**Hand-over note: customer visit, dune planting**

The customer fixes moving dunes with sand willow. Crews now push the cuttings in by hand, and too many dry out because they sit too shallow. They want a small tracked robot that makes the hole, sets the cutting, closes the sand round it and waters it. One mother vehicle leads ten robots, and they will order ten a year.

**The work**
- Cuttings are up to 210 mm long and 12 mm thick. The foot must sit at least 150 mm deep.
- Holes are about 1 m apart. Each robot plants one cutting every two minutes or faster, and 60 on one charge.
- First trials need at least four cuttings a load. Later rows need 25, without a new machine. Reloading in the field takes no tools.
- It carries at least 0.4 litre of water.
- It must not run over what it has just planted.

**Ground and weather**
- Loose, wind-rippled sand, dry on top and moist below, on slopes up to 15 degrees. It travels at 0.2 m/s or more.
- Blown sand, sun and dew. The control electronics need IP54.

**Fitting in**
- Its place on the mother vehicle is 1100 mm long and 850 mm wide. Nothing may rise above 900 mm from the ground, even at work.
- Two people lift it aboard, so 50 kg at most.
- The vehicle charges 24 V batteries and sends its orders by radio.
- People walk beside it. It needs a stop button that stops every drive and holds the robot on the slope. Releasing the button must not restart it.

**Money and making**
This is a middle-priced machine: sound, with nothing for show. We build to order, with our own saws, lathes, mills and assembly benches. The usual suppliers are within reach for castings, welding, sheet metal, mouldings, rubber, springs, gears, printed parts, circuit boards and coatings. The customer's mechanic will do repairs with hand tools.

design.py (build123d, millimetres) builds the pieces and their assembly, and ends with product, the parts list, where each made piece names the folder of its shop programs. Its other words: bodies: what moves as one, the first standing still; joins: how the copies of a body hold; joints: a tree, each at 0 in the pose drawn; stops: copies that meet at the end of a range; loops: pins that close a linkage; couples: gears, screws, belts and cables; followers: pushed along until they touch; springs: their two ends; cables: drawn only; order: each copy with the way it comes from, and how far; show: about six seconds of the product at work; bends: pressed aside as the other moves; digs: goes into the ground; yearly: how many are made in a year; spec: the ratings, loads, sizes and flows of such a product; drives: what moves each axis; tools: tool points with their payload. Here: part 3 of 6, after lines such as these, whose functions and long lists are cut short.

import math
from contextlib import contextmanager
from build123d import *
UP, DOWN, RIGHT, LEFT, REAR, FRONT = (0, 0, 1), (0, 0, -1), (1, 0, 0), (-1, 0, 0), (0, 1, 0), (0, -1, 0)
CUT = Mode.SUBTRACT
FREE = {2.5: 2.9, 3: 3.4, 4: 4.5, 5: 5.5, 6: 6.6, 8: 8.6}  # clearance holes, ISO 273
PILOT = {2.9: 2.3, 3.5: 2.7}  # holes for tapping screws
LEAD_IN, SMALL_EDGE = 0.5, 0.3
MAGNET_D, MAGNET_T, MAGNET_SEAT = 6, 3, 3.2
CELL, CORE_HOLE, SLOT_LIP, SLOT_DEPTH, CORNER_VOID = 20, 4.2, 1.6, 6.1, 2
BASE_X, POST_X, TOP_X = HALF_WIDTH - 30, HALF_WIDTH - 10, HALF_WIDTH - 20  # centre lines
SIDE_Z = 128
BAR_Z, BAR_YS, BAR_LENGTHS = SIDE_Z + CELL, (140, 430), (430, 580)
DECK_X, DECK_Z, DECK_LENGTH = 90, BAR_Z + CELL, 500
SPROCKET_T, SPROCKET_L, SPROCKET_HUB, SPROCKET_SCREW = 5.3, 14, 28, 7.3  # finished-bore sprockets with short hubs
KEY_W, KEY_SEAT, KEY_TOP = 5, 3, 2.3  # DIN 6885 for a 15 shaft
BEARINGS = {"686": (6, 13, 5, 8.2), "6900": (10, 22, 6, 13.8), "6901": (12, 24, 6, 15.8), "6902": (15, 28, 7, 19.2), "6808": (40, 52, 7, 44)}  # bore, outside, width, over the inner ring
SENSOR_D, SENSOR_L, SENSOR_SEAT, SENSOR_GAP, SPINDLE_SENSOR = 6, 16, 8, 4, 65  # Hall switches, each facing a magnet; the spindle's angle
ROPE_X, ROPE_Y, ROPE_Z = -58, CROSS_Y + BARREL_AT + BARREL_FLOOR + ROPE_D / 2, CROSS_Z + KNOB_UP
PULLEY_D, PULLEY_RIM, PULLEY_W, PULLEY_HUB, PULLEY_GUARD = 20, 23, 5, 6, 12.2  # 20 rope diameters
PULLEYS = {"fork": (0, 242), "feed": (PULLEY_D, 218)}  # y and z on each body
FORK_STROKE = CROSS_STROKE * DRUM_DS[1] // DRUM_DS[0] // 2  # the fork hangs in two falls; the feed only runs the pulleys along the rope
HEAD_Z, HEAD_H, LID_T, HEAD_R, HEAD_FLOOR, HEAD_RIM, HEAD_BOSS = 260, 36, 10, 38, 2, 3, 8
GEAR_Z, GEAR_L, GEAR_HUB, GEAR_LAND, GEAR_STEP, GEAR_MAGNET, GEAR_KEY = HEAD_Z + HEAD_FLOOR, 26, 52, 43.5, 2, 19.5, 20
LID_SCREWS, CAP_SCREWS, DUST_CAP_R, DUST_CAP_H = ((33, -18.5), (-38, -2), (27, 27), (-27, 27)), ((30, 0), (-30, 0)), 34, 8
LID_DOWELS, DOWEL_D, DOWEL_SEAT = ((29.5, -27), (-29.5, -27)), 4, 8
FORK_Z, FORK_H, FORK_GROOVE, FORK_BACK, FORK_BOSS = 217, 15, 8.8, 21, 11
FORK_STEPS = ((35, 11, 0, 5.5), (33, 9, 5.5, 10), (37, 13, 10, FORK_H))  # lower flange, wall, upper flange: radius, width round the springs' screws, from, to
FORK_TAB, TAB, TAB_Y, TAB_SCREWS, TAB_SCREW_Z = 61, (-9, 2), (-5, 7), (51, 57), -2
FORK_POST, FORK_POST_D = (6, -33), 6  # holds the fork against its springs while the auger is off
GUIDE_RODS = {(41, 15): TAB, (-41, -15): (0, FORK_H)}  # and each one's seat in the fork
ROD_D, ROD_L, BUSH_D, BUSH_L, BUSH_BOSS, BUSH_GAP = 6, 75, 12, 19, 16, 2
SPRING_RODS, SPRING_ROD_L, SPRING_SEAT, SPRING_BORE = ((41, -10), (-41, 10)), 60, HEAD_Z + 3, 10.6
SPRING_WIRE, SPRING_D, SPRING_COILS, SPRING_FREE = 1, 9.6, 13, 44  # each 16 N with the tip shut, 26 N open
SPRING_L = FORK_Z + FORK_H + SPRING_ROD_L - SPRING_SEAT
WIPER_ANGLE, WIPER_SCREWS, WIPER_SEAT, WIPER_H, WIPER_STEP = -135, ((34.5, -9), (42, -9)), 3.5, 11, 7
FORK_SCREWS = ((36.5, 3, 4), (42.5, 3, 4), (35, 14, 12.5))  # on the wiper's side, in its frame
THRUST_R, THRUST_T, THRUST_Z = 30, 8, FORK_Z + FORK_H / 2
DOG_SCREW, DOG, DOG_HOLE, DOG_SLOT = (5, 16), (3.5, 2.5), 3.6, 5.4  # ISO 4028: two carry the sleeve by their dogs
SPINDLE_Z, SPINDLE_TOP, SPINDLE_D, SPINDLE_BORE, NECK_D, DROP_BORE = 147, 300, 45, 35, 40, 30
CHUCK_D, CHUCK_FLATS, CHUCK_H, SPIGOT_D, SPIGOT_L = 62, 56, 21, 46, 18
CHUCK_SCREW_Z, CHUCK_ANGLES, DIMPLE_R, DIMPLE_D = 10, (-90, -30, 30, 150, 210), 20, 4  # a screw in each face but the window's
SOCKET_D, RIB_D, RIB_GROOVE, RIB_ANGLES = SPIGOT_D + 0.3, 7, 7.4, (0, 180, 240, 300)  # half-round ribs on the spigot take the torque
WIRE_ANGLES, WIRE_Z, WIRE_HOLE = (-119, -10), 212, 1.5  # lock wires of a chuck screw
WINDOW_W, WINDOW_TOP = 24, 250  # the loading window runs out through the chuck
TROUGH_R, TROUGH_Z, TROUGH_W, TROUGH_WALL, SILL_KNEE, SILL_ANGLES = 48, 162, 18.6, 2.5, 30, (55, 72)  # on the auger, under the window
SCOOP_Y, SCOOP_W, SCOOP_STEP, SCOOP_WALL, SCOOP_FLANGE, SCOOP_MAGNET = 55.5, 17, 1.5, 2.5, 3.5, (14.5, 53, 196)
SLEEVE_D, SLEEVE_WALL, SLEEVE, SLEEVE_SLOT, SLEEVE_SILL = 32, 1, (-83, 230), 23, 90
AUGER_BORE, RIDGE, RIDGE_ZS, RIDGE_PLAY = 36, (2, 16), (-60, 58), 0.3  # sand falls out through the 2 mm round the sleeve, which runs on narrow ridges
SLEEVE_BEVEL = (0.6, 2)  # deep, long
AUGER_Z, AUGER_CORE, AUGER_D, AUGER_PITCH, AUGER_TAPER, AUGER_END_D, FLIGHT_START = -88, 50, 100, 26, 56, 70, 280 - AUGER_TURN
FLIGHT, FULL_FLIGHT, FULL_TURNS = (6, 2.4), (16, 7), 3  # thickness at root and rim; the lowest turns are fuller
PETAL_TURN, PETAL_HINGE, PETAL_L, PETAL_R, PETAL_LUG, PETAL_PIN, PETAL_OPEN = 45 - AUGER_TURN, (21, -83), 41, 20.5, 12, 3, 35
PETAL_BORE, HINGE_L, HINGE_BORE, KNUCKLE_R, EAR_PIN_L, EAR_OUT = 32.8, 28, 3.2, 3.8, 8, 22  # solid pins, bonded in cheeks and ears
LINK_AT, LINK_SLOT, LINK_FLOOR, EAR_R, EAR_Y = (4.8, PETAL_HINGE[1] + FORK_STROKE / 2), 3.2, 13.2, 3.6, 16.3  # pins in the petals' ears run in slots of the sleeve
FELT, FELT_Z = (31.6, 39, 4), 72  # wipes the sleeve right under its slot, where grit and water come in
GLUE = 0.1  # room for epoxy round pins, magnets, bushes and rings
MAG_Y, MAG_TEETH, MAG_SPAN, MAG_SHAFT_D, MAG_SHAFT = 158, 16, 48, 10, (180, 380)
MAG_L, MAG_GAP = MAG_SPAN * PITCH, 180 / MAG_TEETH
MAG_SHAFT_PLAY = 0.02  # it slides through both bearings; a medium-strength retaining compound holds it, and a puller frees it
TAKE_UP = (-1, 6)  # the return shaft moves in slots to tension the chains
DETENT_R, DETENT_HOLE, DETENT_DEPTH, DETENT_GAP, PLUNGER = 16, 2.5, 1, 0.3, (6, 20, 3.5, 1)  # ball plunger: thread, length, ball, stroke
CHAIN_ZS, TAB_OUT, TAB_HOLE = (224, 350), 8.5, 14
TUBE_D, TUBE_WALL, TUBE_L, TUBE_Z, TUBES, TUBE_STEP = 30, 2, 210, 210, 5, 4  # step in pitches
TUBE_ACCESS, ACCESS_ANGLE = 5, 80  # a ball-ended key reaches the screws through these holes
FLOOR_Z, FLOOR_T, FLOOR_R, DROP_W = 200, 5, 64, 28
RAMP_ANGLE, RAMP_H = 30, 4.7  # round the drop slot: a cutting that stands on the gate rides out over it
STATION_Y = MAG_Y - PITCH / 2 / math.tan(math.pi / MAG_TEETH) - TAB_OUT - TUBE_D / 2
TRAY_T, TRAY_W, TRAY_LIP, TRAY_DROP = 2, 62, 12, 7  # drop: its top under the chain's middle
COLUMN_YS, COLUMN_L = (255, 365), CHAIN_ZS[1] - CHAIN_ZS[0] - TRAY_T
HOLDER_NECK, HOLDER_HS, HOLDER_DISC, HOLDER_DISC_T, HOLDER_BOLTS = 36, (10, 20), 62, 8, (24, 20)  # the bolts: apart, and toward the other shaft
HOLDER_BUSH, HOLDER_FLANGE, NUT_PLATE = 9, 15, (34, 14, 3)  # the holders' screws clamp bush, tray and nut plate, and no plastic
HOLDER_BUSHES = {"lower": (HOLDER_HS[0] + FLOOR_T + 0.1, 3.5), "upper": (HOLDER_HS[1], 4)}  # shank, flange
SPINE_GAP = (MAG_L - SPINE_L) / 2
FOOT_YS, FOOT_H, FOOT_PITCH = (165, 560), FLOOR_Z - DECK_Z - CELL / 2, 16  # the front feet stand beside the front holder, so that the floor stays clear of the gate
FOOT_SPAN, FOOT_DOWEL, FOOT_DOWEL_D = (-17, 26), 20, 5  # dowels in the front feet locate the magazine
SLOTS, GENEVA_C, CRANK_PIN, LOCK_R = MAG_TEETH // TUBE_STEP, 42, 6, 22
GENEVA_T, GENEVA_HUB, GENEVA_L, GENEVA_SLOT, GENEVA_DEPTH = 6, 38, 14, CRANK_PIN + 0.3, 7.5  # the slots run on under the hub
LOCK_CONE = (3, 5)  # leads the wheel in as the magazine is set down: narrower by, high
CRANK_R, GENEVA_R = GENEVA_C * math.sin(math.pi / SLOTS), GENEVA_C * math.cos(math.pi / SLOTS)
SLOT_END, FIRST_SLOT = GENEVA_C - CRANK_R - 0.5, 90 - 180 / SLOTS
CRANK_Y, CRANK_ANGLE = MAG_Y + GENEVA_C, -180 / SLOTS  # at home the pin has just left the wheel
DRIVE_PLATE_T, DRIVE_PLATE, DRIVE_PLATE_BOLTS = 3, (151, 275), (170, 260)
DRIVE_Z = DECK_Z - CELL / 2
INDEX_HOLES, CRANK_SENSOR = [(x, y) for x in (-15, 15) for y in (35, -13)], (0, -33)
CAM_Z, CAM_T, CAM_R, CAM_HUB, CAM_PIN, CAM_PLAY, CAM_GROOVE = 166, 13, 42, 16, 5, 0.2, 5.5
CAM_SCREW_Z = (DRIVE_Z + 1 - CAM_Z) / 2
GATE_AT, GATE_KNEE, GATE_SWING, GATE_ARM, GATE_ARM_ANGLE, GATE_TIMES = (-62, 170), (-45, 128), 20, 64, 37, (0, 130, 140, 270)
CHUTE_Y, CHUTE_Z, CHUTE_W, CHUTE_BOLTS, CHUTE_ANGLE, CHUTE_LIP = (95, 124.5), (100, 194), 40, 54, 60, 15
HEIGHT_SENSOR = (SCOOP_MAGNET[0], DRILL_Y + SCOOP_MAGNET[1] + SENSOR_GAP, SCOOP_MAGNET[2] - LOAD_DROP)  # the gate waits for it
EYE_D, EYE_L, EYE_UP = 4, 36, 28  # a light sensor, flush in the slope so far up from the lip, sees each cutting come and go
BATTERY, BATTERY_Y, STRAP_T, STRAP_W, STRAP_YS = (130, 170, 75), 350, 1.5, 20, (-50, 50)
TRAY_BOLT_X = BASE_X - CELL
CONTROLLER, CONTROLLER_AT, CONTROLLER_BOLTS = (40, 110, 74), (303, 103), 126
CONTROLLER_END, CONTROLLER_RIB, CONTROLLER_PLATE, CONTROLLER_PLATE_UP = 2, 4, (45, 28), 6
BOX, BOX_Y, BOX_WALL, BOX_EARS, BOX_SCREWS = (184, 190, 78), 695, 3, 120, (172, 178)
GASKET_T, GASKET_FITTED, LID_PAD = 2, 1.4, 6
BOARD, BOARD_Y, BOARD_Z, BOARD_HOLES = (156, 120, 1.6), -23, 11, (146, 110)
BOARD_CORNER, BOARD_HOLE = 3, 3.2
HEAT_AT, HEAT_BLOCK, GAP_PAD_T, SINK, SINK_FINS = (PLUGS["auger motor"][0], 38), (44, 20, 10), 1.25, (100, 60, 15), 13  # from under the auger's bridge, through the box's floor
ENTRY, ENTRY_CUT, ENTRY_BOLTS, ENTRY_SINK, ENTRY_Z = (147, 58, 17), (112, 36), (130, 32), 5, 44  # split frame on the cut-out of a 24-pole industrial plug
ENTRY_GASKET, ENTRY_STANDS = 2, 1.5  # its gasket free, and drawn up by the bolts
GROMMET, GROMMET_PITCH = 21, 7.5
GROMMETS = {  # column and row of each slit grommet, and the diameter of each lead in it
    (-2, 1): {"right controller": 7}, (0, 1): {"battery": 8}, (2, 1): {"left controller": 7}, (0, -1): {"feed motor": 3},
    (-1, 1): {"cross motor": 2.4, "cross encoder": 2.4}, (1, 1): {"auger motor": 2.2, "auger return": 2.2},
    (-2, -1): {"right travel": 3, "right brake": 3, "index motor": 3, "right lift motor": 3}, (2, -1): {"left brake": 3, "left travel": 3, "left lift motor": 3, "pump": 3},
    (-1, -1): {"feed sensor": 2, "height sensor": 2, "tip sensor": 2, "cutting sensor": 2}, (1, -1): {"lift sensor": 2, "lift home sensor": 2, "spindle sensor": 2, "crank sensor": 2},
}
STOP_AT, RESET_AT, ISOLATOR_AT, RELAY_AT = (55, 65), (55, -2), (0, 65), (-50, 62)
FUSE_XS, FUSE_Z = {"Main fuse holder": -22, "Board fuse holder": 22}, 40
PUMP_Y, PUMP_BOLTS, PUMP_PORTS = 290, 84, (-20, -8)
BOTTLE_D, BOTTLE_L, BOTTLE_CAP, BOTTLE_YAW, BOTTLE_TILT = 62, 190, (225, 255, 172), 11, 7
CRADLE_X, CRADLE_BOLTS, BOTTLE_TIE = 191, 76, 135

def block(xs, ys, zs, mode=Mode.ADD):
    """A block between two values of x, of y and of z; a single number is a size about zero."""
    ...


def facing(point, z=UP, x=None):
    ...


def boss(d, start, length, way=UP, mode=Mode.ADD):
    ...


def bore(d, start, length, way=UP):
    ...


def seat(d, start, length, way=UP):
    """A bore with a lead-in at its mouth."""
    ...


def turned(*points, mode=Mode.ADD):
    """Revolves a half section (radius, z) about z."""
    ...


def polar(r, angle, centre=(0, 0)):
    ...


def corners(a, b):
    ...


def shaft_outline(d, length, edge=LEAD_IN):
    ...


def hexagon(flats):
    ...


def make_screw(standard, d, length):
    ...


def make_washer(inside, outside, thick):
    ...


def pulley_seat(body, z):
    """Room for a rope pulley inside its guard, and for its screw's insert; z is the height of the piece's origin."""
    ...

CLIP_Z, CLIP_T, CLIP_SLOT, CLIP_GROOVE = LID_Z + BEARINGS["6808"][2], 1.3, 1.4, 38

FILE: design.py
def make_spindle():
    shoulder, clip, top = GEAR_Z - BEARINGS["6808"][2] - SPINDLE_Z, CLIP_Z - SPINDLE_Z, SPINDLE_TOP - SPINDLE_Z
    socket, stop = SOCKET_D / 2, SLEEVE[1] + 2 - SPINDLE_Z
    with BuildPart() as spindle:
        turned((socket + LEAD_IN, 0), (CHUCK_D / 2, 0), (CHUCK_D / 2, CHUCK_H - 1), (CHUCK_D / 2 - 1, CHUCK_H), (SPINDLE_D / 2, CHUCK_H), (SPINDLE_D / 2, shoulder - 2), (GEAR_LAND / 2, shoulder - 1), (GEAR_LAND / 2, shoulder), (NECK_D / 2, shoulder),
               (NECK_D / 2, clip), (CLIP_GROOVE / 2, clip), (CLIP_GROOVE / 2, clip + CLIP_SLOT), (NECK_D / 2, clip + CLIP_SLOT), (NECK_D / 2, top - LEAD_IN), (NECK_D / 2 - LEAD_IN, top), (DROP_BORE / 2 + 1, top), (DROP_BORE / 2, top - 1),
               (DROP_BORE / 2, stop), (SPINDLE_BORE / 2, stop), (SPINDLE_BORE / 2, SPIGOT_L), (socket, SPIGOT_L), (socket, LEAD_IN))
        with BuildSketch():  # the chuck's six faces
            Circle(CHUCK_D)
            add(hexagon(CHUCK_FLATS), mode=CUT)
        extrude(amount=CHUCK_H, mode=CUT)
        with BuildSketch(Plane.XZ):
            SlotOverall(2 * (WINDOW_TOP - SPINDLE_Z), WINDOW_W, rotation=90)
        extrude(amount=-CHUCK_D, mode=CUT)
        with BuildSketch(Plane.YZ):
            with Locations((0, THRUST_Z - FORK_STROKE / 2 - SPINDLE_Z)):
                SlotCenterToCenter(FORK_STROKE, DOG_SLOT, rotation=90)  # the sleeve's screws run here
        extrude(amount=SPINDLE_D, both=True, mode=CUT)
        with BuildSketch(Plane.XZ.offset(NECK_D / 2 - KEY_SEAT)):
            with Locations((0, GEAR_Z + GEAR_L / 2 - SPINDLE_Z)):
                SlotOverall(GEAR_KEY, KEY_W, rotation=90)
        extrude(amount=KEY_W, mode=CUT)
        for angle in RIB_ANGLES:
            bore(RIB_GROOVE, (*polar(SPIGOT_D / 2, angle), 0), SPIGOT_L)
        for d, z, angles in ((3, CHUCK_SCREW_Z, CHUCK_ANGLES), (WIRE_HOLE, WIRE_Z - SPINDLE_Z, WIRE_ANGLES)):
            for angle in angles:
                bore(d, (0, 0, z), CHUCK_D / 2 + 1, (*polar(1, angle), 0))
    return spindle.part


def sill(y):
    """Height of the floor of the auger's trough. Inside its knee it is steeper, so that a leaning cutting can't wedge in the sleeve."""
    outer, inner = (math.tan(math.radians(angle)) for angle in SILL_ANGLES)
    return TROUGH_Z + (SILL_KNEE - TROUGH_R) * outer + (y - SILL_KNEE) * (outer if y > SILL_KNEE else inner)


def trough(wide, start, end, z):
    """Cuts a round-bottomed channel along the sill, between two values of y; z is added to its height."""
    with BuildPart(mode=Mode.PRIVATE) as channel:
        with BuildSketch(Plane.XZ.offset(-start)):
            with Locations((0, sill(start) + z + HEAD_Z / 2)):
                SlotOverall(HEAD_Z, wide, rotation=90)
        way = Vector(0, end - start, sill(end) - sill(start))
        extrude(amount=way.length, dir=way.normalized())
    add(channel.part, mode=CUT)


def make_scoop():
    """The origin is in its top. It hangs under the upper carriage: its cheeks keep a cutting in line with the window, its lip hands it to the auger's trough"""
    half, low, (x, y, z) = SCOOP_W / 2 + SCOOP_WALL, TROUGH_Z + SCOOP_STEP - HEAD_Z, SCOOP_MAGNET
    with BuildPart() as scoop:
        block(2 * half, (0, SCOOP_Y), (low, 0))
        with BuildSketch():
            Polygon((32, 22), (32, 32), (half, 46), (-half, 46), (-32, 32), (-32, 22), align=None)
            with Locations(*LID_SCREWS[2:]):
                Circle(FREE[3] / 2, mode=CUT)
        extrude(amount=-SCOOP_FLANGE)
        with Locations((x, y, z - HEAD_Z)):
            block((half - x, 4.5), (-5, 0), 10)
            bore(MAGNET_D + GLUE, (0, 0, 0), MAGNET_T, FRONT)
        block(SCOOP_W, (0, TROUGH_R + 1), (low, 0), CUT)
        trough(SCOOP_W, TROUGH_R, SCOOP_Y + 1, SCOOP_STEP - HEAD_Z)
        bore(SPINDLE_D + 3, (0, 0, 0), HEAD_Z, DOWN)
        bore(CHUCK_D + 6, (0, 0, SPINDLE_Z + CHUCK_H + 5 - HEAD_Z), CHUCK_H, DOWN)  # the chuck turns here
        bore(2 * THRUST_R + 2, (0, 0, 0), HEAD_Z - THRUST_Z + FORK_STROKE + FORK_GROOVE, DOWN)  # the thrust ring passes
    return scoop.part


def thrust_outline():
    with BuildSketch() as outline:
        Circle(THRUST_R)
        Circle(SPINDLE_D / 2 + 0.3, mode=CUT)
        Rectangle(WINDOW_W + 2, THRUST_R, align=(Align.CENTER, Align.MIN), mode=CUT)
    return outline.sketch


def make_thrust_ring():
    with BuildPart() as ring:
        extrude(thrust_outline(), THRUST_T / 2, both=True)
        bore(DOG_SCREW[0], (-THRUST_R, 0, 0), 2 * THRUST_R, RIGHT)
    return ring.part


def make_fork_spring():
    return make_washer(SPRING_D - 2 * SPRING_WIRE, SPRING_D, SPRING_L)


def make_fork():
    """Two thin flanges on a wall that lies back; the thrust ring turns between them."""
    groove, (wall, top_r) = (FORK_H - FORK_GROOVE) / 2, [step[0] for step in FORK_STEPS[1:]]
    near, far = max(GUIDE_RODS), min(GUIDE_RODS)
    with BuildPart() as fork:
        for r, eye, low, high in FORK_STEPS:
            with BuildSketch(Plane.XY.offset(low)):
                Circle(r)
                Rectangle(2 * r, 2 * r, align=(Align.CENTER, Align.MIN), mode=CUT)
                Rectangle(2 * r, FORK_BACK, align=(Align.CENTER, Align.MIN))
                for at in SPRING_RODS:
                    SlotCenterPoint(Vector(at) / 2, at, eye)
            extrude(amount=high - low)
        block((wall, FORK_TAB), TAB_Y, TAB)
        block((wall - 2, near[0] + 3), (TAB_Y[0], near[1]), (TAB[0], FORK_STEPS[0][3]))
        bore(BUSH_BOSS + 1.2, (*near, TAB[1]), FORK_H)  # the carriage's post comes down here
        with Locations(Rot(0, 0, WIPER_ANGLE)):  # tab over the wiper, and the upper flange's corner
            block((wall - 3, 46), (-20, FORK_SCREWS[0][1]), (0, FORK_STEPS[1][3]))
            block((wall - 3, top_r + 2), (-18, FORK_SCREWS[2][1]), FORK_STEPS[2][2:])
        for at, (low, high) in GUIDE_RODS.items():
            boss(FORK_BOSS, (*at, low), high - low)
            seat(ROD_D + GLUE, (*at, high), high - low, DOWN)
        boss(FORK_POST_D, (*FORK_POST, FORK_H), HEAD_Z - FORK_Z - FORK_H - 0.5)
        post, top = ROPE_X + PULLEY_HUB / 2, PULLEYS["fork"][1] - FORK_Z + PULLEY_GUARD + 2.3
        block((post, post + 9), (TAB_Y[0], -TAB_Y[0]), (0, top))  # post and rope guard of its pulley
        block((post, -wall + 1), (far[1] + FORK_BOSS / 2 - 1, TAB_Y[1]), (0, FORK_STEPS[1][3]))
        block((post, -wall + 1), TAB_Y, (0, FORK_H))
        block((post - PULLEY_W - 0.5, post), 8, (top - PULLEY_GUARD, top))
        pulley_seat("fork", FORK_Z)
        for d, z, high in ((SPINDLE_D + 1.5, 0, FORK_H), (2 * THRUST_R + 0.4, groove, FORK_GROOVE)):
            with BuildSketch(Plane.XY.offset(z)):
                with Locations((0, top_r)):
                    SlotCenterToCenter(2 * top_r, d, rotation=90)
            extrude(amount=high, mode=CUT)
        for at in SPRING_RODS:
            bore(6, (*at, FORK_H), 11, DOWN)
        for x in TAB_SCREWS:
            bore(PILOT[2.9], (x, TAB_Y[0], TAB_SCREW_Z), 7.5, REAR)
        with Locations(Rot(0, 0, WIPER_ANGLE)):
            for point in FORK_SCREWS:
                bore(PILOT[2.9], point, 7.5, FRONT)
            for at in WIPER_SCREWS:
                bore(PILOT[2.9], (*at, 0), 6.5)
    return fork.part


def make_wiper():
    """Strips sand off the spindle before it reaches the thrust ring; it hangs under the fork."""
    with BuildPart() as wiper:
        with BuildSketch():
            Polygon((20, -9), (28, -14), (46, -14), (49.5, -6), (49.5, 8), (40, 14), (18, 14), align=None)
        extrude(amount=-WIPER_H)
        block((18, 41), (-4, 12), (-WIPER_H, -WIPER_H - WIPER_STEP))
        bore(SPINDLE_D + 2, (0, 0, 0), WIPER_H + WIPER_STEP, DOWN)
        for at in WIPER_SCREWS:
            bore(FREE[3], (*at, 0), WIPER_H, DOWN)
            bore(6, (*at, -WIPER_SEAT), WIPER_H, DOWN)
    return wiper.part


def make_sleeve():
    length, r = SLEEVE[1] - SLEEVE[0], SLEEVE_D / 2
    with BuildPart() as sleeve:
        turned((r - SLEEVE_WALL, 0), (r - SLEEVE_BEVEL[0], 0), (r, SLEEVE_BEVEL[1]), (r, length), (r - SLEEVE_WALL, length))  # the bevel leads it through the felt
        with BuildSketch(Plane.XZ):
            with Locations((0, length)):
                SlotOverall(2 * (SLEEVE[1] - SLEEVE_SILL), SLEEVE_SLOT, rotation=90)
        extrude(amount=-SLEEVE_D, mode=CUT)
        bore(DOG_HOLE, (-SLEEVE_D, 0, THRUST_Z - SLEEVE[0]), 2 * SLEEVE_D, RIGHT)
        for angle in (PETAL_TURN, PETAL_TURN + 180):
            with Locations(Location((0, 0, LINK_AT[1] - SLEEVE[0]), angle)):
                block(SLEEVE_D, (LINK_FLOOR, r), LINK_SLOT, CUT)
    return sleeve.part


def flight_turn(*sections):
    """One turn up from z = 0. Each section is its thickness at root and rim; between two it thins evenly."""
    root_r, out = AUGER_CORE / 2 - 2, AUGER_D / 2
    with BuildPart(mode=Mode.PRIVATE) as turn:
        with BuildLine() as path:
            Helix(AUGER_PITCH, AUGER_PITCH, AUGER_CORE / 2)
        for k, (root, rim) in enumerate(sections):
            with BuildSketch(Plane.XZ):
                with Locations((0, k * AUGER_PITCH)):
                    Polygon((root_r, -root / 2), (out, -rim / 2), (out, rim / 2), (root_r, root / 2), align=None)
        sweep(path=path.line, is_frenet=True, multisection=len(sections) > 1)
    return turn.part


def make_auger():
    length, core, out = SPINDLE_Z - AUGER_Z, AUGER_CORE / 2, AUGER_D / 2
    turns = [flight_turn(FULL_FLIGHT)] * FULL_TURNS + [flight_turn(FULL_FLIGHT, FLIGHT)] + [flight_turn(FLIGHT)] * (math.ceil(length / AUGER_PITCH) - FULL_TURNS)
    with BuildPart() as lip:  # of the trough; its walls stand in the chuck's window
        with BuildSketch(Plane.YZ):
            Polygon(*[(y + TROUGH_WALL + 1, sill(y) - AUGER_Z) for y in (AUGER_BORE / 2, SILL_KNEE, TROUGH_R)], (SLEEVE_D / 2, TROUGH_Z - AUGER_Z), (SLEEVE_D / 2, sill(AUGER_BORE / 2) - AUGER_Z), align=None)
        extrude(amount=TROUGH_W / 2 + TROUGH_WALL, both=True)
        boss(2 * (TROUGH_R - LEAD_IN), (0, 0, 0), 2 * length, mode=Mode.INTERSECT)
    with BuildPart() as ridge:
        crest, root, end = SLEEVE_D / 2 + RIDGE_PLAY, AUGER_BORE / 2 + 0.5, RIDGE[1] / 2
        with BuildSketch(Plane.XZ):
            Polygon((root, -end), (root, end), (crest, end / 2), (crest, -end / 2), align=None)
        extrude(amount=RIDGE[0] / 2, both=True)
    with BuildPart() as auger:
        boss(AUGER_CORE, (0, 0, -AUGER_PITCH), length + 3 * AUGER_PITCH)
        for k, turn in enumerate(turns):
            add(Pos(0, 0, (k - 0.5) * AUGER_PITCH) * Rot(0, 0, FLIGHT_START - 180) * turn)
        turned((0, 0), (AUGER_END_D / 2, 0), (out + 1, AUGER_TAPER), (out + 1, length - 0.5), (0, length - 0.5), mode=Mode.INTERSECT)
        for z, angle, arc in ((0, FLIGHT_START - 135, 100), (length - 5, FLIGHT_START + 360 * (length - 0.5) / AUGER_PITCH, 45)):  # the flight ends square
            with BuildSketch(Plane((0, 0, z), x_dir=(*polar(1, angle), 0), z_dir=(*polar(1, angle - 90), 0))):
                Polygon((core, 0), (out + 1, 0), (out + 1, 6), (core, 6), align=None)
            revolve(axis=Axis.Z, revolution_arc=arc, mode=CUT)
        with Locations((0, 0, length - 0.5)):
            turned(*[(r, z) for r, z in shaft_outline(SPIGOT_D, SPIGOT_L + 0.5)[3:]], (0, 0), (SPIGOT_D / 2, 0))
        for angle in RIB_ANGLES:
            with Locations((*polar(SPIGOT_D / 2, angle), length - 1.5)):
                turned(*shaft_outline(RIB_D, SPIGOT_L + 1, 1))
        add(lip.part)
        seat(AUGER_BORE, (0, 0, length + SPIGOT_L), length + SPIGOT_L, DOWN)
        trough(TROUGH_W, AUGER_BORE / 3, SILL_KNEE, -AUGER_Z)
        trough(TROUGH_W, SILL_KNEE, out + 1, -AUGER_Z)
        bore(FELT[1], (0, 0, FELT_Z - AUGER_Z), FELT[2])
        for z in RIDGE_ZS:
            add([Pos(0, 0, z - AUGER_Z) * Rot(0, 0, angle) * ridge.part for angle in (30, 150, 270)])
        for angle in CHUCK_ANGLES:
            bore(DIMPLE_D, (*polar(DIMPLE_R, angle), length + CHUCK_SCREW_Z), 4, (*polar(1, angle), 0))
        for angle in (PETAL_TURN, PETAL_TURN + 180):
            with Locations(Rot(0, 0, angle)):
                x, z = PETAL_HINGE[0], PETAL_HINGE[1] - AUGER_Z
                boss(2 * KNUCKLE_R, (x, -HINGE_L / 2, z), HINGE_L, REAR)  # cheeks of the hinge
                block((0, x + KNUCKLE_R + 1.5), PETAL_LUG + 0.6, (0, z + 4.5), CUT)
                bore(PETAL_PIN + GLUE, (x, -out, z), 2 * out, REAR)
                bore(PETAL_PIN + 0.4, (LINK_AT[0], -out, LINK_AT[1] - AUGER_Z), 2 * out, REAR)  # the ears' pins go in and out through here
        with BuildSketch() as ears:  # open downward, so that sand falls out
            Circle(EAR_OUT + 0.8)
            Rectangle(24, AUGER_CORE, rotation=PETAL_TURN, mode=Mode.INTERSECT)
        extrude(ears.sketch, LINK_AT[1] - AUGER_Z + EAR_R + 0.8, mode=CUT)
    return auger.part


def make_petal():
    """Half of the tip; the origin is on the drill's axis, level with the hinge. Shut, its rim bears on the auger's end."""
    top, inside, (pin_x, pin_z) = AUGER_Z - PETAL_HINGE[1], PETAL_BORE / 2, (LINK_AT[0], LINK_AT[1] - PETAL_HINGE[1])
    with BuildPart() as ears:
        with BuildSketch(Plane.XZ):
            with Locations((pin_x, pin_z)):
                Circle(EAR_R)
            Polygon((pin_x - EAR_R, pin_z), (0.5, top), (10, top), (pin_x + EAR_R, pin_z), align=None)
        extrude(amount=EAR_OUT, both=True)
        turned((0, top), (PETAL_R - 0.5, top), (EAR_OUT, 0), (EAR_OUT, PETAL_L), (0, PETAL_L), mode=Mode.INTERSECT)
        block(PETAL_L, 2 * EAR_Y, PETAL_L, CUT)
        bore(PETAL_PIN + GLUE, (pin_x, -EAR_OUT, pin_z), 2 * EAR_OUT, REAR)
    with BuildPart() as petal:
        turned((inside, top), (PETAL_R - 0.5, top), (PETAL_R - 0.25, top - 0.5), (1.5, top - PETAL_L + 2), (0, top - PETAL_L), (0, top - 2 * inside))
        block((-PETAL_R, 0.3), 3 * PETAL_R, (0, 2 * top - PETAL_L), CUT)
        add(ears.part)
        with BuildSketch(Plane.XZ):  # the lug runs on down the cone as a rib
            with Locations((PETAL_HINGE[0], 0)):
                Circle(KNUCKLE_R)
            Polygon((PETAL_HINGE[0] - KNUCKLE_R, 0), (PETAL_HINGE[0] - KNUCKLE_R, top), (12, top - 12), (13.5, top - 12), polar(KNUCKLE_R, -30, (PETAL_HINGE[0], 0)), align=None)
            with Locations((PETAL_HINGE[0], 0)):
                Circle(HINGE_BORE / 2, mode=CUT)
        extrude(amount=PETAL_LUG / 2, both=True)
    return petal.part


# ---------------------------------------------------------------- magazine: the origin lies on the front shaft
def holder_holes():
    """Of the front shaft's holders; those of the return shaft are turned half round."""
    return [(s * HOLDER_BOLTS[0] / 2, HOLDER_BOLTS[1]) for s in (-1, 1)]


def shaft_holes(d, screw):
    """For both shafts and their holders' screws; at the return shaft they are slots."""
    for (x, y), size in (((0, 0), d), *[(at, screw) for at in holder_holes()]):
        with Locations((x, y)):
            Circle(size / 2, mode=CUT)
        with Locations((x, MAG_L + sum(TAKE_UP) / 2 - y)):
            SlotCenterToCenter(TAKE_UP[1] - TAKE_UP[0], size, rotation=90, mode=CUT)


def make_magazine_floor():
    dowels, play = FOOT_YS[0] - MAG_Y + FOOT_DOWEL, 0.1
    with BuildPart() as floor:
        with BuildSketch():
            with Locations((0, (MAG_L + TAKE_UP[1]) / 2)):
                SlotCenterToCenter(MAG_L + TAKE_UP[1], 2 * FLOOR_R, rotation=90)
            for y in FOOT_YS:
                with Locations((0, y - MAG_Y + sum(FOOT_SPAN) / 2)):
                    RectangleRounded(2 * DECK_X + CELL, FOOT_SPAN[1] - FOOT_SPAN[0] + 6, 8)
                with Locations((-DECK_X, y - MAG_Y + FOOT_PITCH / 2), (DECK_X, y - MAG_Y + FOOT_PITCH / 2)):
                    Circle(FREE[4] / 2, mode=CUT)
            with Locations((DECK_X, dowels)):
                Circle((FOOT_DOWEL_D + play) / 2, mode=CUT)
            with Locations((-DECK_X, dowels)):
                SlotCenterToCenter(2, FOOT_DOWEL_D + play, mode=CUT)
            with Locations((0, STATION_Y - MAG_Y - DROP_W)):
                SlotCenterToCenter(2 * DROP_W, DROP_W, rotation=90, mode=CUT)  # the cutting drops here
            shaft_holes(16, HOLDER_BUSH + 0.3)
            with Locations((0, DETENT_R)):
                Circle(FREE[6] / 2, mode=CUT)
        extrude(amount=FLOOR_T)
        with BuildSketch(Plane.XY.offset(FLOOR_T - RAMP_H)):
            with Locations((0, STATION_Y - MAG_Y - DROP_W)):
                SlotCenterToCenter(2 * DROP_W, DROP_W, rotation=90)
        extrude(amount=RAMP_H, taper=RAMP_ANGLE - 90, mode=CUT)
    return floor.part


def chain_tray_web():
    with BuildSketch() as web:
        with Locations((0, MAG_L / 2)):
            SlotCenterToCenter(MAG_L, TRAY_W - 4 * TRAY_T, rotation=90)
        shaft_holes(18, FREE[4])
        with Locations(*[(0, y - MAG_Y) for y in COLUMN_YS]):
            Circle(FREE[5] / 2, mode=CUT)
    return web.sketch


def bent_section(points, thick):
    """A strip of one thickness along a line of corners, bent on an inside radius of that thickness."""
    with BuildSketch() as section:
        with BuildLine():
            FilletPolyline(*points, radius=1.5 * thick)
        trace(line_width=thick)
    return section.sketch


def make_chain_tray():
    """Its top lies on z = 0."""
    x = (TRAY_W - TRAY_T) / 2
    with BuildPart() as tray:
        extrude(chain_tray_web(), -TRAY_T)
        for s in (1, -1):
            lip = bent_section([(s * (x - 6), -TRAY_T / 2), (s * x, -TRAY_T / 2), (s * x, -TRAY_LIP)], TRAY_T)
            extrude(Plane.XZ * lip, MAG_L, dir=REAR)
    return tray.part


def make_bearing_holder(high):
    """Hangs under a tray, between its lips: its top lies on z = 0. The upper one ends in a disc."""
    _, outside, wide, _ = BEARINGS["6900"]
    with BuildPart() as holder:
        with BuildSketch():
            Circle(HOLDER_NECK / 2)
            with Locations((0, HOLDER_BOLTS[1] - 1)):
                SlotCenterToCenter(HOLDER_BOLTS[0], HOLDER_FLANGE + 1)
        extrude(amount=-high)
        if high == HOLDER_HS[1]:
            with Locations((0, 0, -high)):
                turned(*shaft_outline(HOLDER_DISC, HOLDER_DISC_T))
        else:
            bore(PLUNGER[0] + 1, (0, DETENT_R, 0), high, DOWN)  # for the detent's insert
        seat(outside, (0, 0, 0), wide, DOWN)
        bore(outside - 3.5, (0, 0, 0), high, DOWN)
        for at in holder_holes():
            bore(HOLDER_BUSH + 0.2, (*at, 0), high, DOWN)
    return holder.part


def holder_bush_outline(level):
    """Its end bears on the tray at z = 0, the flange lies below."""
    (shank, flange), r, big, edge = HOLDER_BUSHES[level], HOLDER_BUSH / 2, HOLDER_FLANGE / 2, SMALL_EDGE
    return [(r - edge, 0), (r, -edge), (r, -shank), (big, -shank), (big, edge - shank - flange), (big - edge, -shank - flange)]


def make_holder_bush(level):
    with BuildPart() as bush:
        turned((FREE[4] / 2, 0), *holder_bush_outline(level), (FREE[4] / 2, -sum(HOLDER_BUSHES[level])))
    return bush.part


def nut_plate_outline():
    with BuildSketch() as outline:
        with Locations((0, HOLDER_BOLTS[1])):
            RectangleRounded(*NUT_PLATE[:2], 4)
    return outline.sketch


def make_nut_plate():
    """Lies on a tray, inside the chain. Its two screws are worked from below, with the chains on."""
    with BuildPart() as plate:
        extrude(nut_plate_outline(), NUT_PLATE[2])
        for at in holder_holes():
            bore(4, (*at, 0), NUT_PLATE[2])
    return plate.part


SHAFT_FLATS = (MAG_SHAFT[0] + GENEVA_L - 5, *(z + SPROCKET_SCREW for z in CHAIN_ZS))
SHAFT_FLAT, SHAFT_FLAT_L = 0.5, 8


def make_magazine_shaft():
    with BuildPart() as shaft:
        turned(*shaft_outline(MAG_SHAFT_D - MAG_SHAFT_PLAY, MAG_SHAFT[1] - MAG_SHAFT[0]))
        for z in SHAFT_FLATS:
            with Locations((0, MAG_SHAFT_D - SHAFT_FLAT, z - MAG_SHAFT[0])):
                Box(MAG_SHAFT_D, MAG_SHAFT_D, SHAFT_FLAT_L, mode=CUT)
    return shaft.part


def make_spine_end():
    """Steadies a shaft's top end, wherever it is set. The origin is on the shaft, level with the spine's top; the spine lies toward +y."""
    reach, travel = 2 * CELL - TRAY_DROP - SPROCKET_L + SPROCKET_T / 2 - 0.35, TAKE_UP[1] - TAKE_UP[0]

    def slot(d):
        with BuildSketch() as outline:
            with Locations((0, -sum(TAKE_UP) / 2)):
                SlotCenterToCenter(travel, d, rotation=90)
        return outline.sketch
    with BuildPart() as end:
        extrude(slot(CELL), 1 - CELL)
        block(CELL, (0, SPINE_GAP), (1 - CELL, 0))
        extrude(slot(16), -reach)  # keeps the upper sprocket, and so the shaft, from rising
        extrude(slot(MAG_SHAFT_D + 0.3), -reach, mode=CUT)
        chamfer(end.faces().sort_by(Axis.Z)[0].inner_wires()[0].edges(), LEAD_IN)
        block(12, (9, SPINE_GAP - 6), (-CELL + 3, 0), CUT)
        bore(FREE[5], (0, SPINE_GAP, -CELL / 2), SPINE_GAP + CELL, FRONT)
    return end.part


def make_tube():
    """Its holes are drilled before it is fitted; the screws pass the smaller ones, toward -y."""
    with BuildPart() as tube:
        boss(TUBE_D, (0, 0, 0), TUBE_L)
        bore(TUBE_D - 2 * TUBE_WALL, (0, 0, 0), TUBE_L)
        for z in CHAIN_ZS:
            bore(FREE[3], (0, 0, z + TAB_HOLE - TUBE_Z), TUBE_D, FRONT)
            bore(TUBE_ACCESS, (0, 0, z + TAB_HOLE - TUBE_Z), TUBE_D, (*polar(1, ACCESS_ANGLE), 0))
    return tube.part


def make_magazine_foot():
    with BuildPart() as foot:
        block(CELL, FOOT_SPAN, (0, FOOT_H))
        fillet(foot.edges().filter_by(Axis.Z), 2)
        with Locations((0, -FOOT_PITCH / 2, FOOT_H)):
            CounterBoreHole(FREE[5] / 2, 5, FOOT_H - 7)
        bore(5, (0, FOOT_PITCH / 2, FOOT_H), 10, DOWN)
        seat(FOOT_DOWEL_D + GLUE, (0, FOOT_DOWEL, FOOT_H), DOWEL_SEAT, DOWN)
    return foot.part


# ---------------------------------------------------------------- indexer
def geneva_outline():
    with BuildSketch() as outline:
        Circle(GENEVA_R)
        with PolarLocations(GENEVA_C, SLOTS, 90):
            Circle(LOCK_R + 0.25, mode=CUT)
    return outline.sketch


def make_geneva_wheel():
    with BuildPart() as wheel:
        extrude(geneva_outline(), GENEVA_T)
        boss(GENEVA_HUB, (0, 0, 0), GENEVA_L)
        with BuildSketch():
            with PolarLocations(GENEVA_C, SLOTS, FIRST_SLOT):
                SlotCenterToCenter(2 * (GENEVA_C - SLOT_END), GENEVA_SLOT)
        extrude(amount=GENEVA_DEPTH, mode=CUT)
        with Locations((0, 0, GENEVA_L)), PolarLocations(DETENT_R, SLOTS, 90):
            Hole(DETENT_HOLE / 2, DETENT_DEPTH)
        bore(MAG_SHAFT_D, (0, 0, 0), GENEVA_L)
        bore(4, (0, 0, SHAFT_FLATS[0] - MAG_SHAFT[0]), GENEVA_HUB / 2, REAR)
    return wheel.part


def gate_angle(crank):
    """The gate opens, dwells and shuts first, and the Geneva wheel turns after it: the tube at the station is empty before it moves."""
    start, opened, leaves, shut = GATE_TIMES
    share = min(max((crank - start) / (opened - start), 0), 1, max((shut - crank) / (shut - leaves), 0))
    return GATE_SWING * (1 - math.cos(math.pi * share)) / 2


def cam_groove(side):
    path = [(Vector(*polar(GATE_ARM, GATE_ARM_ANGLE + gate_angle(a), GATE_AT)) - Vector(0, CRANK_Y)).rotate(Axis.Z, -a) for a in range(0, 360, 6)]
    points = [p + (b - a).normalized().rotate(Axis.Z, 90) * side * (CAM_PIN / 2 + CAM_PLAY) for a, p, b in zip(path[-1:] + path, path, path[1:] + path[:1])]
    with BuildSketch() as wall:
        with BuildLine():
            Spline(*points, periodic=True)
        make_face()
    return wall.sketch


def make_crank_cam():
    """Groove cam below, crank and locking disc above. The origin is in the cam's underside."""
    hub = CAM_Z - DRIVE_Z - 1
    with BuildPart() as crank:
        boss(2 * CAM_R, (0, 0, 0), CAM_T)
        with BuildSketch():
            add(cam_groove(1))
            add(cam_groove(-1), mode=CUT)
        extrude(amount=CAM_GROOVE, mode=CUT)
        boss(CAM_HUB, (0, 0, 0), hub, DOWN)
        rim = CAM_T + GENEVA_T + 1
        turned((0, CAM_T), (LOCK_R, CAM_T), (LOCK_R, rim), (LOCK_R - LOCK_CONE[0], rim + LOCK_CONE[1]), (0, rim + LOCK_CONE[1]))
        bore(2 * GENEVA_R + 1.6, (*polar(GENEVA_C, CRANK_ANGLE), CAM_T), CAM_T)
        with BuildSketch(Plane.XY.offset(-hub)):
            Circle(4.05)
            with Locations((0, 7.05)):
                Rectangle(8, 8, mode=CUT)  # for an 8 shaft with a flat at 7
        extrude(amount=hub + 4.5, mode=CUT)
        bore(4, (0, 0, CAM_SCREW_Z), CAM_HUB / 2, REAR)  # for an M3 insert
        seat(CRANK_PIN + GLUE, (*polar(CRANK_R, CRANK_ANGLE), CAM_T), CAM_T / 2, DOWN)
        bore(MAGNET_D + GLUE, (*CRANK_SENSOR, 0), MAGNET_T)
    return crank.part


def make_gate():
    """The origin is on its pivot, on the drive plate."""
    high, paddle, knee = FLOOR_Z - DRIVE_Z - 0.5, Vector(0, STATION_Y) - GATE_AT, Vector(GATE_KNEE) - GATE_AT
    with BuildPart() as gate:
        boss(14, (0, 0, 0), high)
        with BuildSketch(Plane.XY.offset(3)):
            with Locations(Rot(0, 0, GATE_ARM_ANGLE)):
                Polygon((0, -6.8), (GATE_ARM, -4.4), (GATE_ARM, 4.4), (0, 6.8), align=None)
            with Locations(polar(GATE_ARM, GATE_ARM_ANGLE)):
                Circle(4.5)
        extrude(amount=4.5)
        with BuildSketch(Plane.XY.offset(high)):
            for a, b in ((Vector(), knee), (knee, paddle)):  # leaves the Geneva wheel free to lift out
                SlotCenterPoint((a + b) / 2, b, 12)
            with Locations(paddle):
                Circle(DROP_W / 2 + 1)
        extrude(amount=-4.5)
        seat(6.2, (0, 0, 0), high)
        bore(10.6, (0, 0, 29.8), high)
        bore(CAM_PIN + GLUE, (*polar(GATE_ARM, GATE_ARM_ANGLE), 0), 8)
    return gate.part


def make_shoulder_screw(length):
    """ISO 7379, 6 with M5; the shoulder stands on z = 0."""
    with BuildPart() as screw:
        turned((0, -9.5), (2, -9.5), (2.5, -9), (2.5, 0), (3, 0), (3, length), (5, length), (5, length + 4.5), (0, length + 4.5))
        extrude(Pos(0, 0, length + 4.5) * hexagon(3), -2.5, mode=CUT)
    return screw.part


def make_drive_plate():
    """The origin is on the crank's axis, in the underside."""
    with BuildPart() as plate:
        with BuildSketch():
            with Locations((0, sum(DRIVE_PLATE) / 2 - CRANK_Y)):
                RectangleRounded(2 * DECK_X + CELL, DRIVE_PLATE[1] - DRIVE_PLATE[0], 6)
            Circle(7, mode=CUT)
            with Locations(*INDEX_HOLES):
                Circle(FREE[4] / 2, mode=CUT)
            with Locations(*[(s * DECK_X, y - CRANK_Y) for s in (1, -1) for y in DRIVE_PLATE_BOLTS]):
                Circle(FREE[5] / 2, mode=CUT)
            with Locations((GATE_AT[0], GATE_AT[1] - CRANK_Y)):
                Circle(2.6, mode=CUT)
            with Locations(CRANK_SENSOR):
                Circle(SENSOR_D / 2 + 0.05, mode=CUT)
        extrude(amount=DRIVE_PLATE_T)
    return plate.part


def make_index_motor():
    """Worm gear motor 58 x 40; its face lies on z = 0, the can points to +y."""
    with BuildPart() as motor:
        block(40, (-18, 40), (-33, 0))
        fillet(motor.edges().filter_by(Axis.Z), 3)
        boss(13, (0, 0, 0), 1)
        boss(31.5, (0, 40, -16.5), 52, REAR)
        boss(12, (0, 92, -16.5), 2.4, REAR)
        bore(8.1, (0, 0, 1), 21, DOWN)
        for at in INDEX_HOLES:
            bore(4, (*at, 0), 6, DOWN)
    return motor.part


EYE = facing((0, *polar(EYE_UP, CHUTE_ANGLE, (CHUTE_Y[0], CHUTE_Z[0]))), (0, *polar(1, CHUTE_ANGLE - 90)))

def make_chute():
    """Leads the cutting's foot forward, over the scoop; it is low enough for a cutting as long as its tube to tilt. The origin is in the front bar's front slot."""
    face, slope = BAR_YS[0] - CELL / 2, math.tan(math.radians(CHUTE_ANGLE))
    (lip_y, back_y), (lip, top) = [y - face for y in CHUTE_Y], [z - BAR_Z for z in CHUTE_Z]
    low, knee = lip - 4, lip + (back_y - lip_y) * slope

    def section(z, y, wide):
        with BuildSketch(Plane.XY.offset(z)) as outline:
            with Locations((0, y - wide / 2 - DROP_W / 2)):
                SlotCenterToCenter(DROP_W, wide, rotation=90)
        return outline.sketch
    with BuildPart() as chute:
        with BuildSketch(Plane.YZ):
            Polygon((lip_y, low), (lip_y + SENSOR_L, low), (0, low + 10), (0, top), (lip_y, top), align=None)
        extrude(amount=CHUTE_W / 2, both=True)
        block(CHUTE_BOLTS + 14, (-7, 0), CELL - 2)
        block(CHUTE_W, (-2.5, 0), (MAG_SHAFT[0] - 2 - BAR_Z, top), CUT)  # the Geneva wheel passes
        loft([section(low, lip_y + (low - lip) / slope, CHUTE_LIP), section(knee, back_y, DROP_W)], mode=CUT)
        extrude(section(knee, back_y, DROP_W), top - knee, mode=CUT)
        for x in (-CHUTE_BOLTS / 2, CHUTE_BOLTS / 2):
            bore(FREE[5], (x, 0, 0), 7, FRONT)
        with Locations((0, -face, -BAR_Z)):  # the sensors go in from behind, their leads trailing
            bore(SENSOR_D + GLUE, HEIGHT_SENSOR, -lip_y, REAR)
            with Locations(EYE):
                bore(EYE_D + GLUE, (0, 0, -1), EYE_L)
    return chute.part


# ---------------------------------------------------------------- supply and water
BATTERY_TRAY_W, BATTERY_TRAY_L, BATTERY_LIP = 2 * TRAY_BOLT_X + CELL, BATTERY[1] + 2 * TRAY_T + 1, 20
STRAP_LINE = [(BATTERY_TRAY_W / 2, STRAP_T / 2), ((BATTERY[0] + STRAP_T) / 2 + 1, STRAP_T / 2), ((BATTERY[0] + STRAP_T) / 2 + 1, BATTERY[2] + STRAP_T / 2)]
STRAP_LINE += [(-x, z) for x, z in STRAP_LINE[::-1]]


def battery_tray_floor():
    with BuildSketch() as floor:
        Rectangle(BATTERY_TRAY_W, BATTERY_TRAY_L - 4 * TRAY_T)
        with GridLocations(2 * TRAY_BOLT_X, STRAP_YS[1] - STRAP_YS[0], 2, 2):
            Circle(FREE[5] / 2, mode=CUT)
    return floor.sketch


def make_battery_tray():
    y = (BATTERY_TRAY_L - TRAY_T) / 2
    with BuildPart() as tray:
        extrude(battery_tray_floor(), TRAY_T)
        for s in (1, -1):
            lip = bent_section([(s * (y - 6), TRAY_T / 2), (s * y, TRAY_T / 2), (s * y, BATTERY_LIP)], TRAY_T)
            extrude(Plane.YZ * lip, BATTERY_TRAY_W / 2, both=True)
    return tray.part


def make_battery_strap():
    with BuildPart() as strap:
        extrude(Plane.XZ * bent_section(STRAP_LINE, STRAP_T), STRAP_W / 2, both=True)
        for s in (1, -1):
            bore(FREE[5], (s * TRAY_BOLT_X, 0, 0), STRAP_T)
    return strap.part


def make_battery():
    with BuildPart() as battery:
        block(BATTERY[0], BATTERY[1], (0, BATTERY[2]))
        fillet(battery.edges(), 4)
        block(16, (BATTERY[1] / 2, BATTERY[1] / 2 + 8), (46, 54))  # XT60 socket
    return battery.part


def make_travel_controller():
    """Extruded case between two screwed end plates with ears; its back lies on z = 0, x along the side rail."""
    (deep, long, high), end, rib = CONTROLLER, CONTROLLER_END, CONTROLLER_RIB
    ear, (plate_l, plate_h) = SIDE_Z - CONTROLLER_AT[1], CONTROLLER_PLATE
    with BuildPart() as case:
        block(long, high, (0, deep))
        fillet(case.edges().filter_by(Axis.X), 3)
        with Locations(*[(0, y, deep) for y in range(rib - high // 2 + 1, high // 2 - rib, rib) if abs(y - CONTROLLER_PLATE_UP / 2) > plate_h / 2 + rib]):
            Box(long - 2 * end, rib / 2, 3, mode=CUT)  # ribs over and under the plain band
        with Locations(*[(0, s * high / 2, z) for s in (1, -1) for z in range(rib + 2, deep - rib, rib)]):
            Box(long - 2 * end, 3, rib / 2, mode=CUT)
        with Locations((0, CONTROLLER_PLATE_UP, deep)):  # framed rating plate, and a strip over it
            block(plate_l, plate_h, (0, 0.8))
            block(plate_l - 4, plate_h - 4, (0.3, 0.8), CUT)
            block(plate_l, (plate_h / 2 + 2, plate_h / 2 + 4), (-1.5, 0.8))
        for s in (1, -1):
            with BuildSketch(Plane.YZ.offset(s * (long / 2 - end))):
                with Locations((0, deep / 2)):
                    RectangleRounded(high, deep, 3)
                    RectangleRounded(high - 1, deep - 1, 2.5, mode=CUT)
            extrude(amount=-s * 0.4, mode=CUT)  # joint of the end plate
            for y, z in [(y, deep / 2 + z) for y in (high / 2 - 16, 16 - high / 2) for z in (deep / 2 - 4, 4 - deep / 2)] + [(5 - high / 2, 2 * deep / 3)]:
                with Locations(facing((s * long / 2, y, z), (s, 0, 0), UP)):
                    add(make_screw("ISO7380", 3, 2))
            boss(11, (s * long / 2, -17, deep / 2 - 5), 3, (s, 0, 0))  # grommet
            block((s * long / 2, s * (CONTROLLER_BOLTS / 2 + 7)), (ear - 5.5, ear + 8), (0, 3))
            bore(FREE[5], (s * CONTROLLER_BOLTS / 2, ear, 0), 3)
    return case.part


def board_holes(shift=BOARD_Y):
    return [(i * BOARD_HOLES[0] / 2, j * BOARD_HOLES[1] / 2 + shift) for i in (-1, 0, 1) for j in (-1, 1)]


def box_opening():
    with BuildSketch() as opening:
        RectangleRounded(BOX[0] - 2 * BOX_WALL, BOX[1] - 2 * BOX_WALL, 3)
        with Locations(*corners(*BOX_SCREWS)):
            Circle(5, mode=CUT)
    return opening.sketch


def make_control_box():
    wide, long, high = BOX
    with BuildPart() as box:
        block(wide, long, (0, high))
        fillet(box.edges().filter_by(Axis.Z), 6)
        extrude(Pos(0, 0, BOX_WALL) * box_opening(), high, mode=CUT)
        for at in corners(*BOX_SCREWS):
            boss(LID_PAD, (*at, high), GASKET_FITTED)  # the lid stops here
            bore(PILOT[3.5], (*at, high + GASKET_FITTED), 12, DOWN)
        for x, y in corners(2 * BASE_X, BOX_EARS):
            block((math.copysign(wide / 2 - 1, x), x + math.copysign(9, x)), (y - 10, y + 10), (0, 7))
            bore(FREE[5], (x, y, 0), 7)
        for at in board_holes():
            boss(7, (*at, 0), BOARD_Z)
            bore(PILOT[2.9], (*at, BOARD_Z), 9, DOWN)
        boss(10, (RELAY_AT[0], RELAY_AT[1] + 21, 0), 13)
        bore(PILOT[3.5], (RELAY_AT[0], RELAY_AT[1] + 21, 13), 11.5, DOWN)
        with Locations(facing((0, -long / 2, ENTRY_Z), FRONT, RIGHT)):
            block(*ENTRY_CUT, (-BOX_WALL, 0), CUT)
            for at in corners(*ENTRY_BOLTS):
                bore(FREE[5], (*at, 0), BOX_WALL, DOWN)
        with Locations((HEAT_AT[0], HEAT_AT[1] + BOARD_Y)):
            block(HEAT_BLOCK[0] + 1, HEAT_BLOCK[1] + 1, (0, BOX_WALL), CUT)
        for x in FUSE_XS.values():
            bore(15.2, (x, long / 2, FUSE_Z), BOX_WALL, FRONT)
    return box.part


def make_box_gasket():
    """At its free thickness."""
    with BuildPart() as gasket:
        with BuildSketch():
            RectangleRounded(BOX[0], BOX[1], 6)
            add(box_opening(), mode=CUT)
            with Locations(*corners(*BOX_SCREWS)):
                Circle(LID_PAD / 2 + 0.1, mode=CUT)
        extrude(amount=GASKET_T)
    return gasket.part


def make_box_lid():
    with BuildPart() as lid:
        with BuildSketch():
            RectangleRounded(BOX[0], BOX[1], 6)
        extrude(amount=BOX_WALL)
        with BuildSketch():  # lip
            RectangleRounded(BOX[0] - 2 * BOX_WALL - 0.6, BOX[1] - 2 * BOX_WALL - 0.6, 3)
            with Locations(*corners(*BOX_SCREWS)):
                Circle(5.4, mode=CUT)
            RectangleRounded(BOX[0] - 2 * BOX_WALL - 4.6, BOX[1] - 2 * BOX_WALL - 4.6, 20, mode=CUT)
            with GridLocations(1, BOX[1] / 4, 1, 2), Locations((0, RESET_AT[1])):  # ribs
                Rectangle(BOX[0] - 2 * BOX_WALL - 2, 2)
            with GridLocations(STOP_AT[0], 1, 2, 1):
                Rectangle(2, BOX[1] - 2 * BOX_WALL - 2)
        extrude(amount=-5)
        for at in corners(*BOX_SCREWS):
            bore(3.9, (*at, 0), BOX_WALL)
        for at in (STOP_AT, ISOLATOR_AT):
            bore(22.3, (*at, 0), BOX_WALL)
        bore(16.2, (*RESET_AT, 0), BOX_WALL)
    return lid.part


def make_control_board():
    with BuildPart() as board:
        with BuildSketch():
            RectangleRounded(BOARD[0], BOARD[1], BOARD_CORNER)
            with Locations(*board_holes(0)):
                Circle(BOARD_HOLE / 2, mode=CUT)
        extrude(amount=BOARD[2])
    return board.part


def make_heat_block():
    with BuildPart() as heat:
        block(*HEAT_BLOCK[:2], (0, HEAT_BLOCK[2]))
    return heat.part


def make_gap_pad():
    """At its free thickness."""
    with BuildPart() as pad:
        block(*HEAT_BLOCK[:2], (0, GAP_PAD_T))
    return pad.part


def make_heat_sink():
    """Its back lies on z = 0, the fins below."""
    wide, long, high = SINK
    with BuildPart() as sink:
        block(wide, long, (-3, 0))
        with GridLocations((wide - 1.6) / (SINK_FINS - 1), 1, SINK_FINS, 1):
            block(1.6, long, (-high, 0))
    return sink.part


def entry_holes():
    """Each lead's place in the entry frame, and its diameter."""
    patterns = {1: [(0, 0)], 2: corners(GROMMET_PITCH, 0)[::2], 4: corners(GROMMET_PITCH, GROMMET_PITCH)}
    return {lead: (column * GROMMET + x, row * GROMMET / 2 + y, d) for (column, row), leads in GROMMETS.items() for (lead, d), (x, y) in zip(leads.items(), patterns[len(leads)])}


def make_entry_frame():
    """Its gasket face lies on z = 0. It opens, so that leads go in and out with their plugs on."""
    long, wide, thick = ENTRY
    with BuildPart() as frame:
        with BuildSketch():
            RectangleRounded(long, wide, 5)
            Rectangle(5 * GROMMET, 2 * GROMMET, mode=CUT)
        extrude(amount=thick)
        with Locations(*[(*at, thick) for at in corners(*ENTRY_BOLTS)]):
            CounterBoreHole(FREE[5] / 2, 5, ENTRY_SINK)
        block(long, 0.5, (thick - 0.5, thick), CUT)  # joint of its halves
    return frame.part


def make_entry_grommets():
    with BuildPart() as grommets:
        with BuildSketch():
            RectangleRounded(*ENTRY[:2], 5)
            with Locations(*corners(*ENTRY_BOLTS)):
                Circle(FREE[5] / 2, mode=CUT)
        extrude(amount=-ENTRY_GASKET)
        block(5 * GROMMET, 2 * GROMMET, (0, ENTRY[2]))
        for x, y, d in entry_holes().values():
            bore(d, (x, y, ENTRY[2]), ENTRY[2] + ENTRY_GASKET, DOWN)
    return grommets.part


def make_panel_nut(thread, flats):
    with BuildPart() as nut:
        extrude(hexagon(flats), 4)
        bore(thread, (0, 0, 0), 4)
    return nut.part


def make_stop_button():
    with BuildPart() as button:
        turned((0, 39), (0, -13), (11, -13), (11, 0), (14.75, 0), (14.75, 11), (9, 11), (9, 20), (20, 20), (20, 30), (17, 36), (10, 39))
        boss(20, (0, 0, -13), 34, DOWN)  # contact block
    return button.part


def make_reset_button():
    with BuildPart() as button:
        turned((0, 2.3), (0, -26), (7.5, -26), (7.5, -15), (8, -15), (8, 0), (9, 0), (9, 1.5), (8.5, 2), (6, 2), (6, 2.3))
        for x in (-4, 4):
            block((x - 0.25, x + 0.25), 2.8, (-33, -26))  # tabs
    return button.part


def make_isolator():
    with BuildPart() as switch:
        turned((0, 8), (0, -38), (10, -38), (10, -13), (11, -13), (11, 0), (15, 0), (15, 8))
        block(8, 34, (8, 24))
        fillet(switch.edges().group_by(Axis.Z)[-1], 2)
    return switch.part


def make_fuse_holder():
    with BuildPart() as holder:
        turned((0, 14), (0, -34), (6.5, -34), (6.5, -12), (7.5, -12), (7.5, 0), (10, 0), (10, 3), (8, 3), (8, 14))
    return holder.part


def make_relay():
    with BuildPart() as relay:
        block(28, 28, (0, 28))
        fillet(relay.edges().filter_by(Axis.Z), 2)
        block(14, (0, 27), (10, 12))
        bore(3.9, (0, 21, 10), 2)
        for x, y in (*corners(17, 17), (-8.5, 0), (8.5, 0)):
            block((x - 3, x + 3), (y - 0.4, y + 0.4), (28, 38))  # 6.3 tabs
    return relay.part


def make_pump():
    """Diaphragm pump on a foot, along y; its ports stand up at the front."""
    x, z = sum(PUMP_PORTS) / 2, 19
    with BuildPart() as pump:
        block(18, PUMP_BOLTS + 16, (0, 3))
        block((x, 0), 40, (0, z))
        boss(28, (x, -14, z), 48, REAR)
        boss(32, (x, -35, z), 24, REAR)
        for port in PUMP_PORTS:
            boss(6, (port, -28, z), 28)
        for s in (1, -1):
            bore(FREE[5], (0, s * PUMP_BOLTS / 2, 0), 3)
    return pump.part


BOTTLE_PLACE = Pos(*BOTTLE_CAP) * Rot(0, 0, BOTTLE_YAW) * Rot(BOTTLE_TILT - 90, 0, 0)  # +z from the cap to the bottom, -y up


def make_bottle():
    r, wall = BOTTLE_D / 2, 0.5
    ribs = [p for z in range(68, 176, 7) for p in ((r, z), (r - 1, z + 1.5), (r, z + 3))]
    skin = [(13, 2), (13, 15), (16, 16), (13.5, 18), (19, 27), (26, 39), (r - 1, 52), (r, 62), *ribs, (r, BOTTLE_L - 9), (r - 3, BOTTLE_L - 3), (r - 9, BOTTLE_L)]
    with BuildPart() as bottle:
        turned(*skin, (0, BOTTLE_L), (0, BOTTLE_L - wall), *[(a - wall - (1.2 if z < 20 else 0.2), min(z, BOTTLE_L - wall)) for a, z in skin[::-1]])
    return bottle.part


def make_bottle_cap():
    with BuildPart() as cap:
        turned((2.5, -8), (4, -8), (4, -2), (6, 0), (14, 0), (15, 1), (15, 14), (13, 14), (13, 2), (2.5, 2))
        with PolarLocations(15.3, 24):
            Cylinder(0.8, 28, mode=CUT)
        with PolarLocations(10, 12):
            Box(7, 1.2, 2)  # ribs on its face
    return cap.part


def make_bottle_tie():
    r, thick = BOTTLE_D / 2, 1.2
    with BuildPart() as tie:
        with BuildSketch():
            for grow, mode in ((thick, Mode.ADD), (0, CUT)):
                Circle(r + grow, mode=mode)
                add(Circle(r + 3 + grow, mode=Mode.PRIVATE) & Pos(0, r + 8 - grow) * Rectangle(3 * r, 2 * r, mode=Mode.PRIVATE), mode=mode)
        extrude(amount=2.4, both=True)
    return tie.part


def make_bottle_cradle():
    """The origin is in the rear bar's top slot."""
    local = Pos(-CRADLE_X, -BAR_YS[1], -BAR_Z - CELL / 2) * BOTTLE_PLACE
    r = BOTTLE_D / 2
    with BuildPart() as cradle:
        with Locations(local):
            boss(BOTTLE_D + 6, (0, 0, BOTTLE_TIE - 8), BOTTLE_L + 3 - BOTTLE_TIE + 8)
            block(2 * BOTTLE_D, (-r - 4, 8), (0, 2 * BOTTLE_L), CUT)
        block(CRADLE_BOLTS + 16, CELL, (0, 7))
        block(44, CELL, (0, 14))
        block(3 * BOTTLE_D, (-CELL / 2, 3 * CELL), (-CELL, 0), CUT)
        with Locations(local):
            bore(BOTTLE_D, (0, 0, 0), BOTTLE_L)
        for s in (1, -1):
            bore(FREE[5], (s * CRADLE_BOLTS / 2, 0, 0), 7)
    return cradle.part


# ---------------------------------------------------------------- layout: every copy's place, in the order of assembly
PLACES, BODIES, JOINS, ORDER = {}, {"frame": []}, [], []
JOINTS, COUPLES, FOLLOWERS, LOOPS, STOPS, DRIVES, SPRINGS = [], [], [], [], [], [], []
BASE_Z = PETAL_L - AUGER_Z  # z = 0 is the lowest point, the lowered drill's tip; the tracks, and the sand under them, lie 68 higher
FRAMES, MOVERS, STEPS, ONWARD = [Pos(0, 0, BASE_Z)], ["frame"], [ORDER], [[]]
SLOT_SCREWS = {3: "Button screw M5x8", 3.5: "Button screw M5x8", 7: "Button screw M5x12", 20: "Cap screw M5x25"}  # by what lies under the head


def spot(point):
    return [round(v, 3) for v in (FRAMES[-1] * Pos(*point)).position]


def aim(way):
    return [round(v, 4) for v in ((FRAMES[-1] * Pos(*way)).position - FRAMES[-1].position).normalized()]


@contextmanager
def on(body=None, frame=Location()):
    """What is fitted inside belongs to this body, and is placed in this frame."""
    FRAMES.append(FRAMES[-1] * frame)
    MOVERS.append(body or MOVERS[-1])
    yield
    FRAMES.pop()
    MOVERS.pop()


def put(names, way=UP, travel=30, **words):
    if {"path", "in_place"} & set(words):
        moves = {}
    elif ONWARD[-1]:
        moves = {"path": [[round(travel * v, 3) for v in aim(way)], *ONWARD[-1]]}
    else:
        moves = {"from": aim(way), "travel": travel}
    STEPS[-1].append({"put": list(names), **moves, **words})


@contextmanager
def via(*moves):
    """What is fitted inside has these further moves between its place and the open."""
    ONWARD.append([list(move) for move in moves])
    yield
    ONWARD.pop()


@contextmanager
def group(name, way=UP, travel=30, **words):
    """What is fitted inside is built on the bench, and goes in as one."""
    STEPS.append([])
    yield
    steps = STEPS.pop()
    STEPS[-1].append({"group": name, "steps": steps})
    put(["@" + name], way, travel, **words)


def new(piece, place=Location(), body=None):
    PLACES.setdefault(piece, []).append(FRAMES[-1] * place)
    name = f"{piece}-{len(PLACES[piece])}"
    BODIES.setdefault(body or MOVERS[-1], []).append(name)
    return name
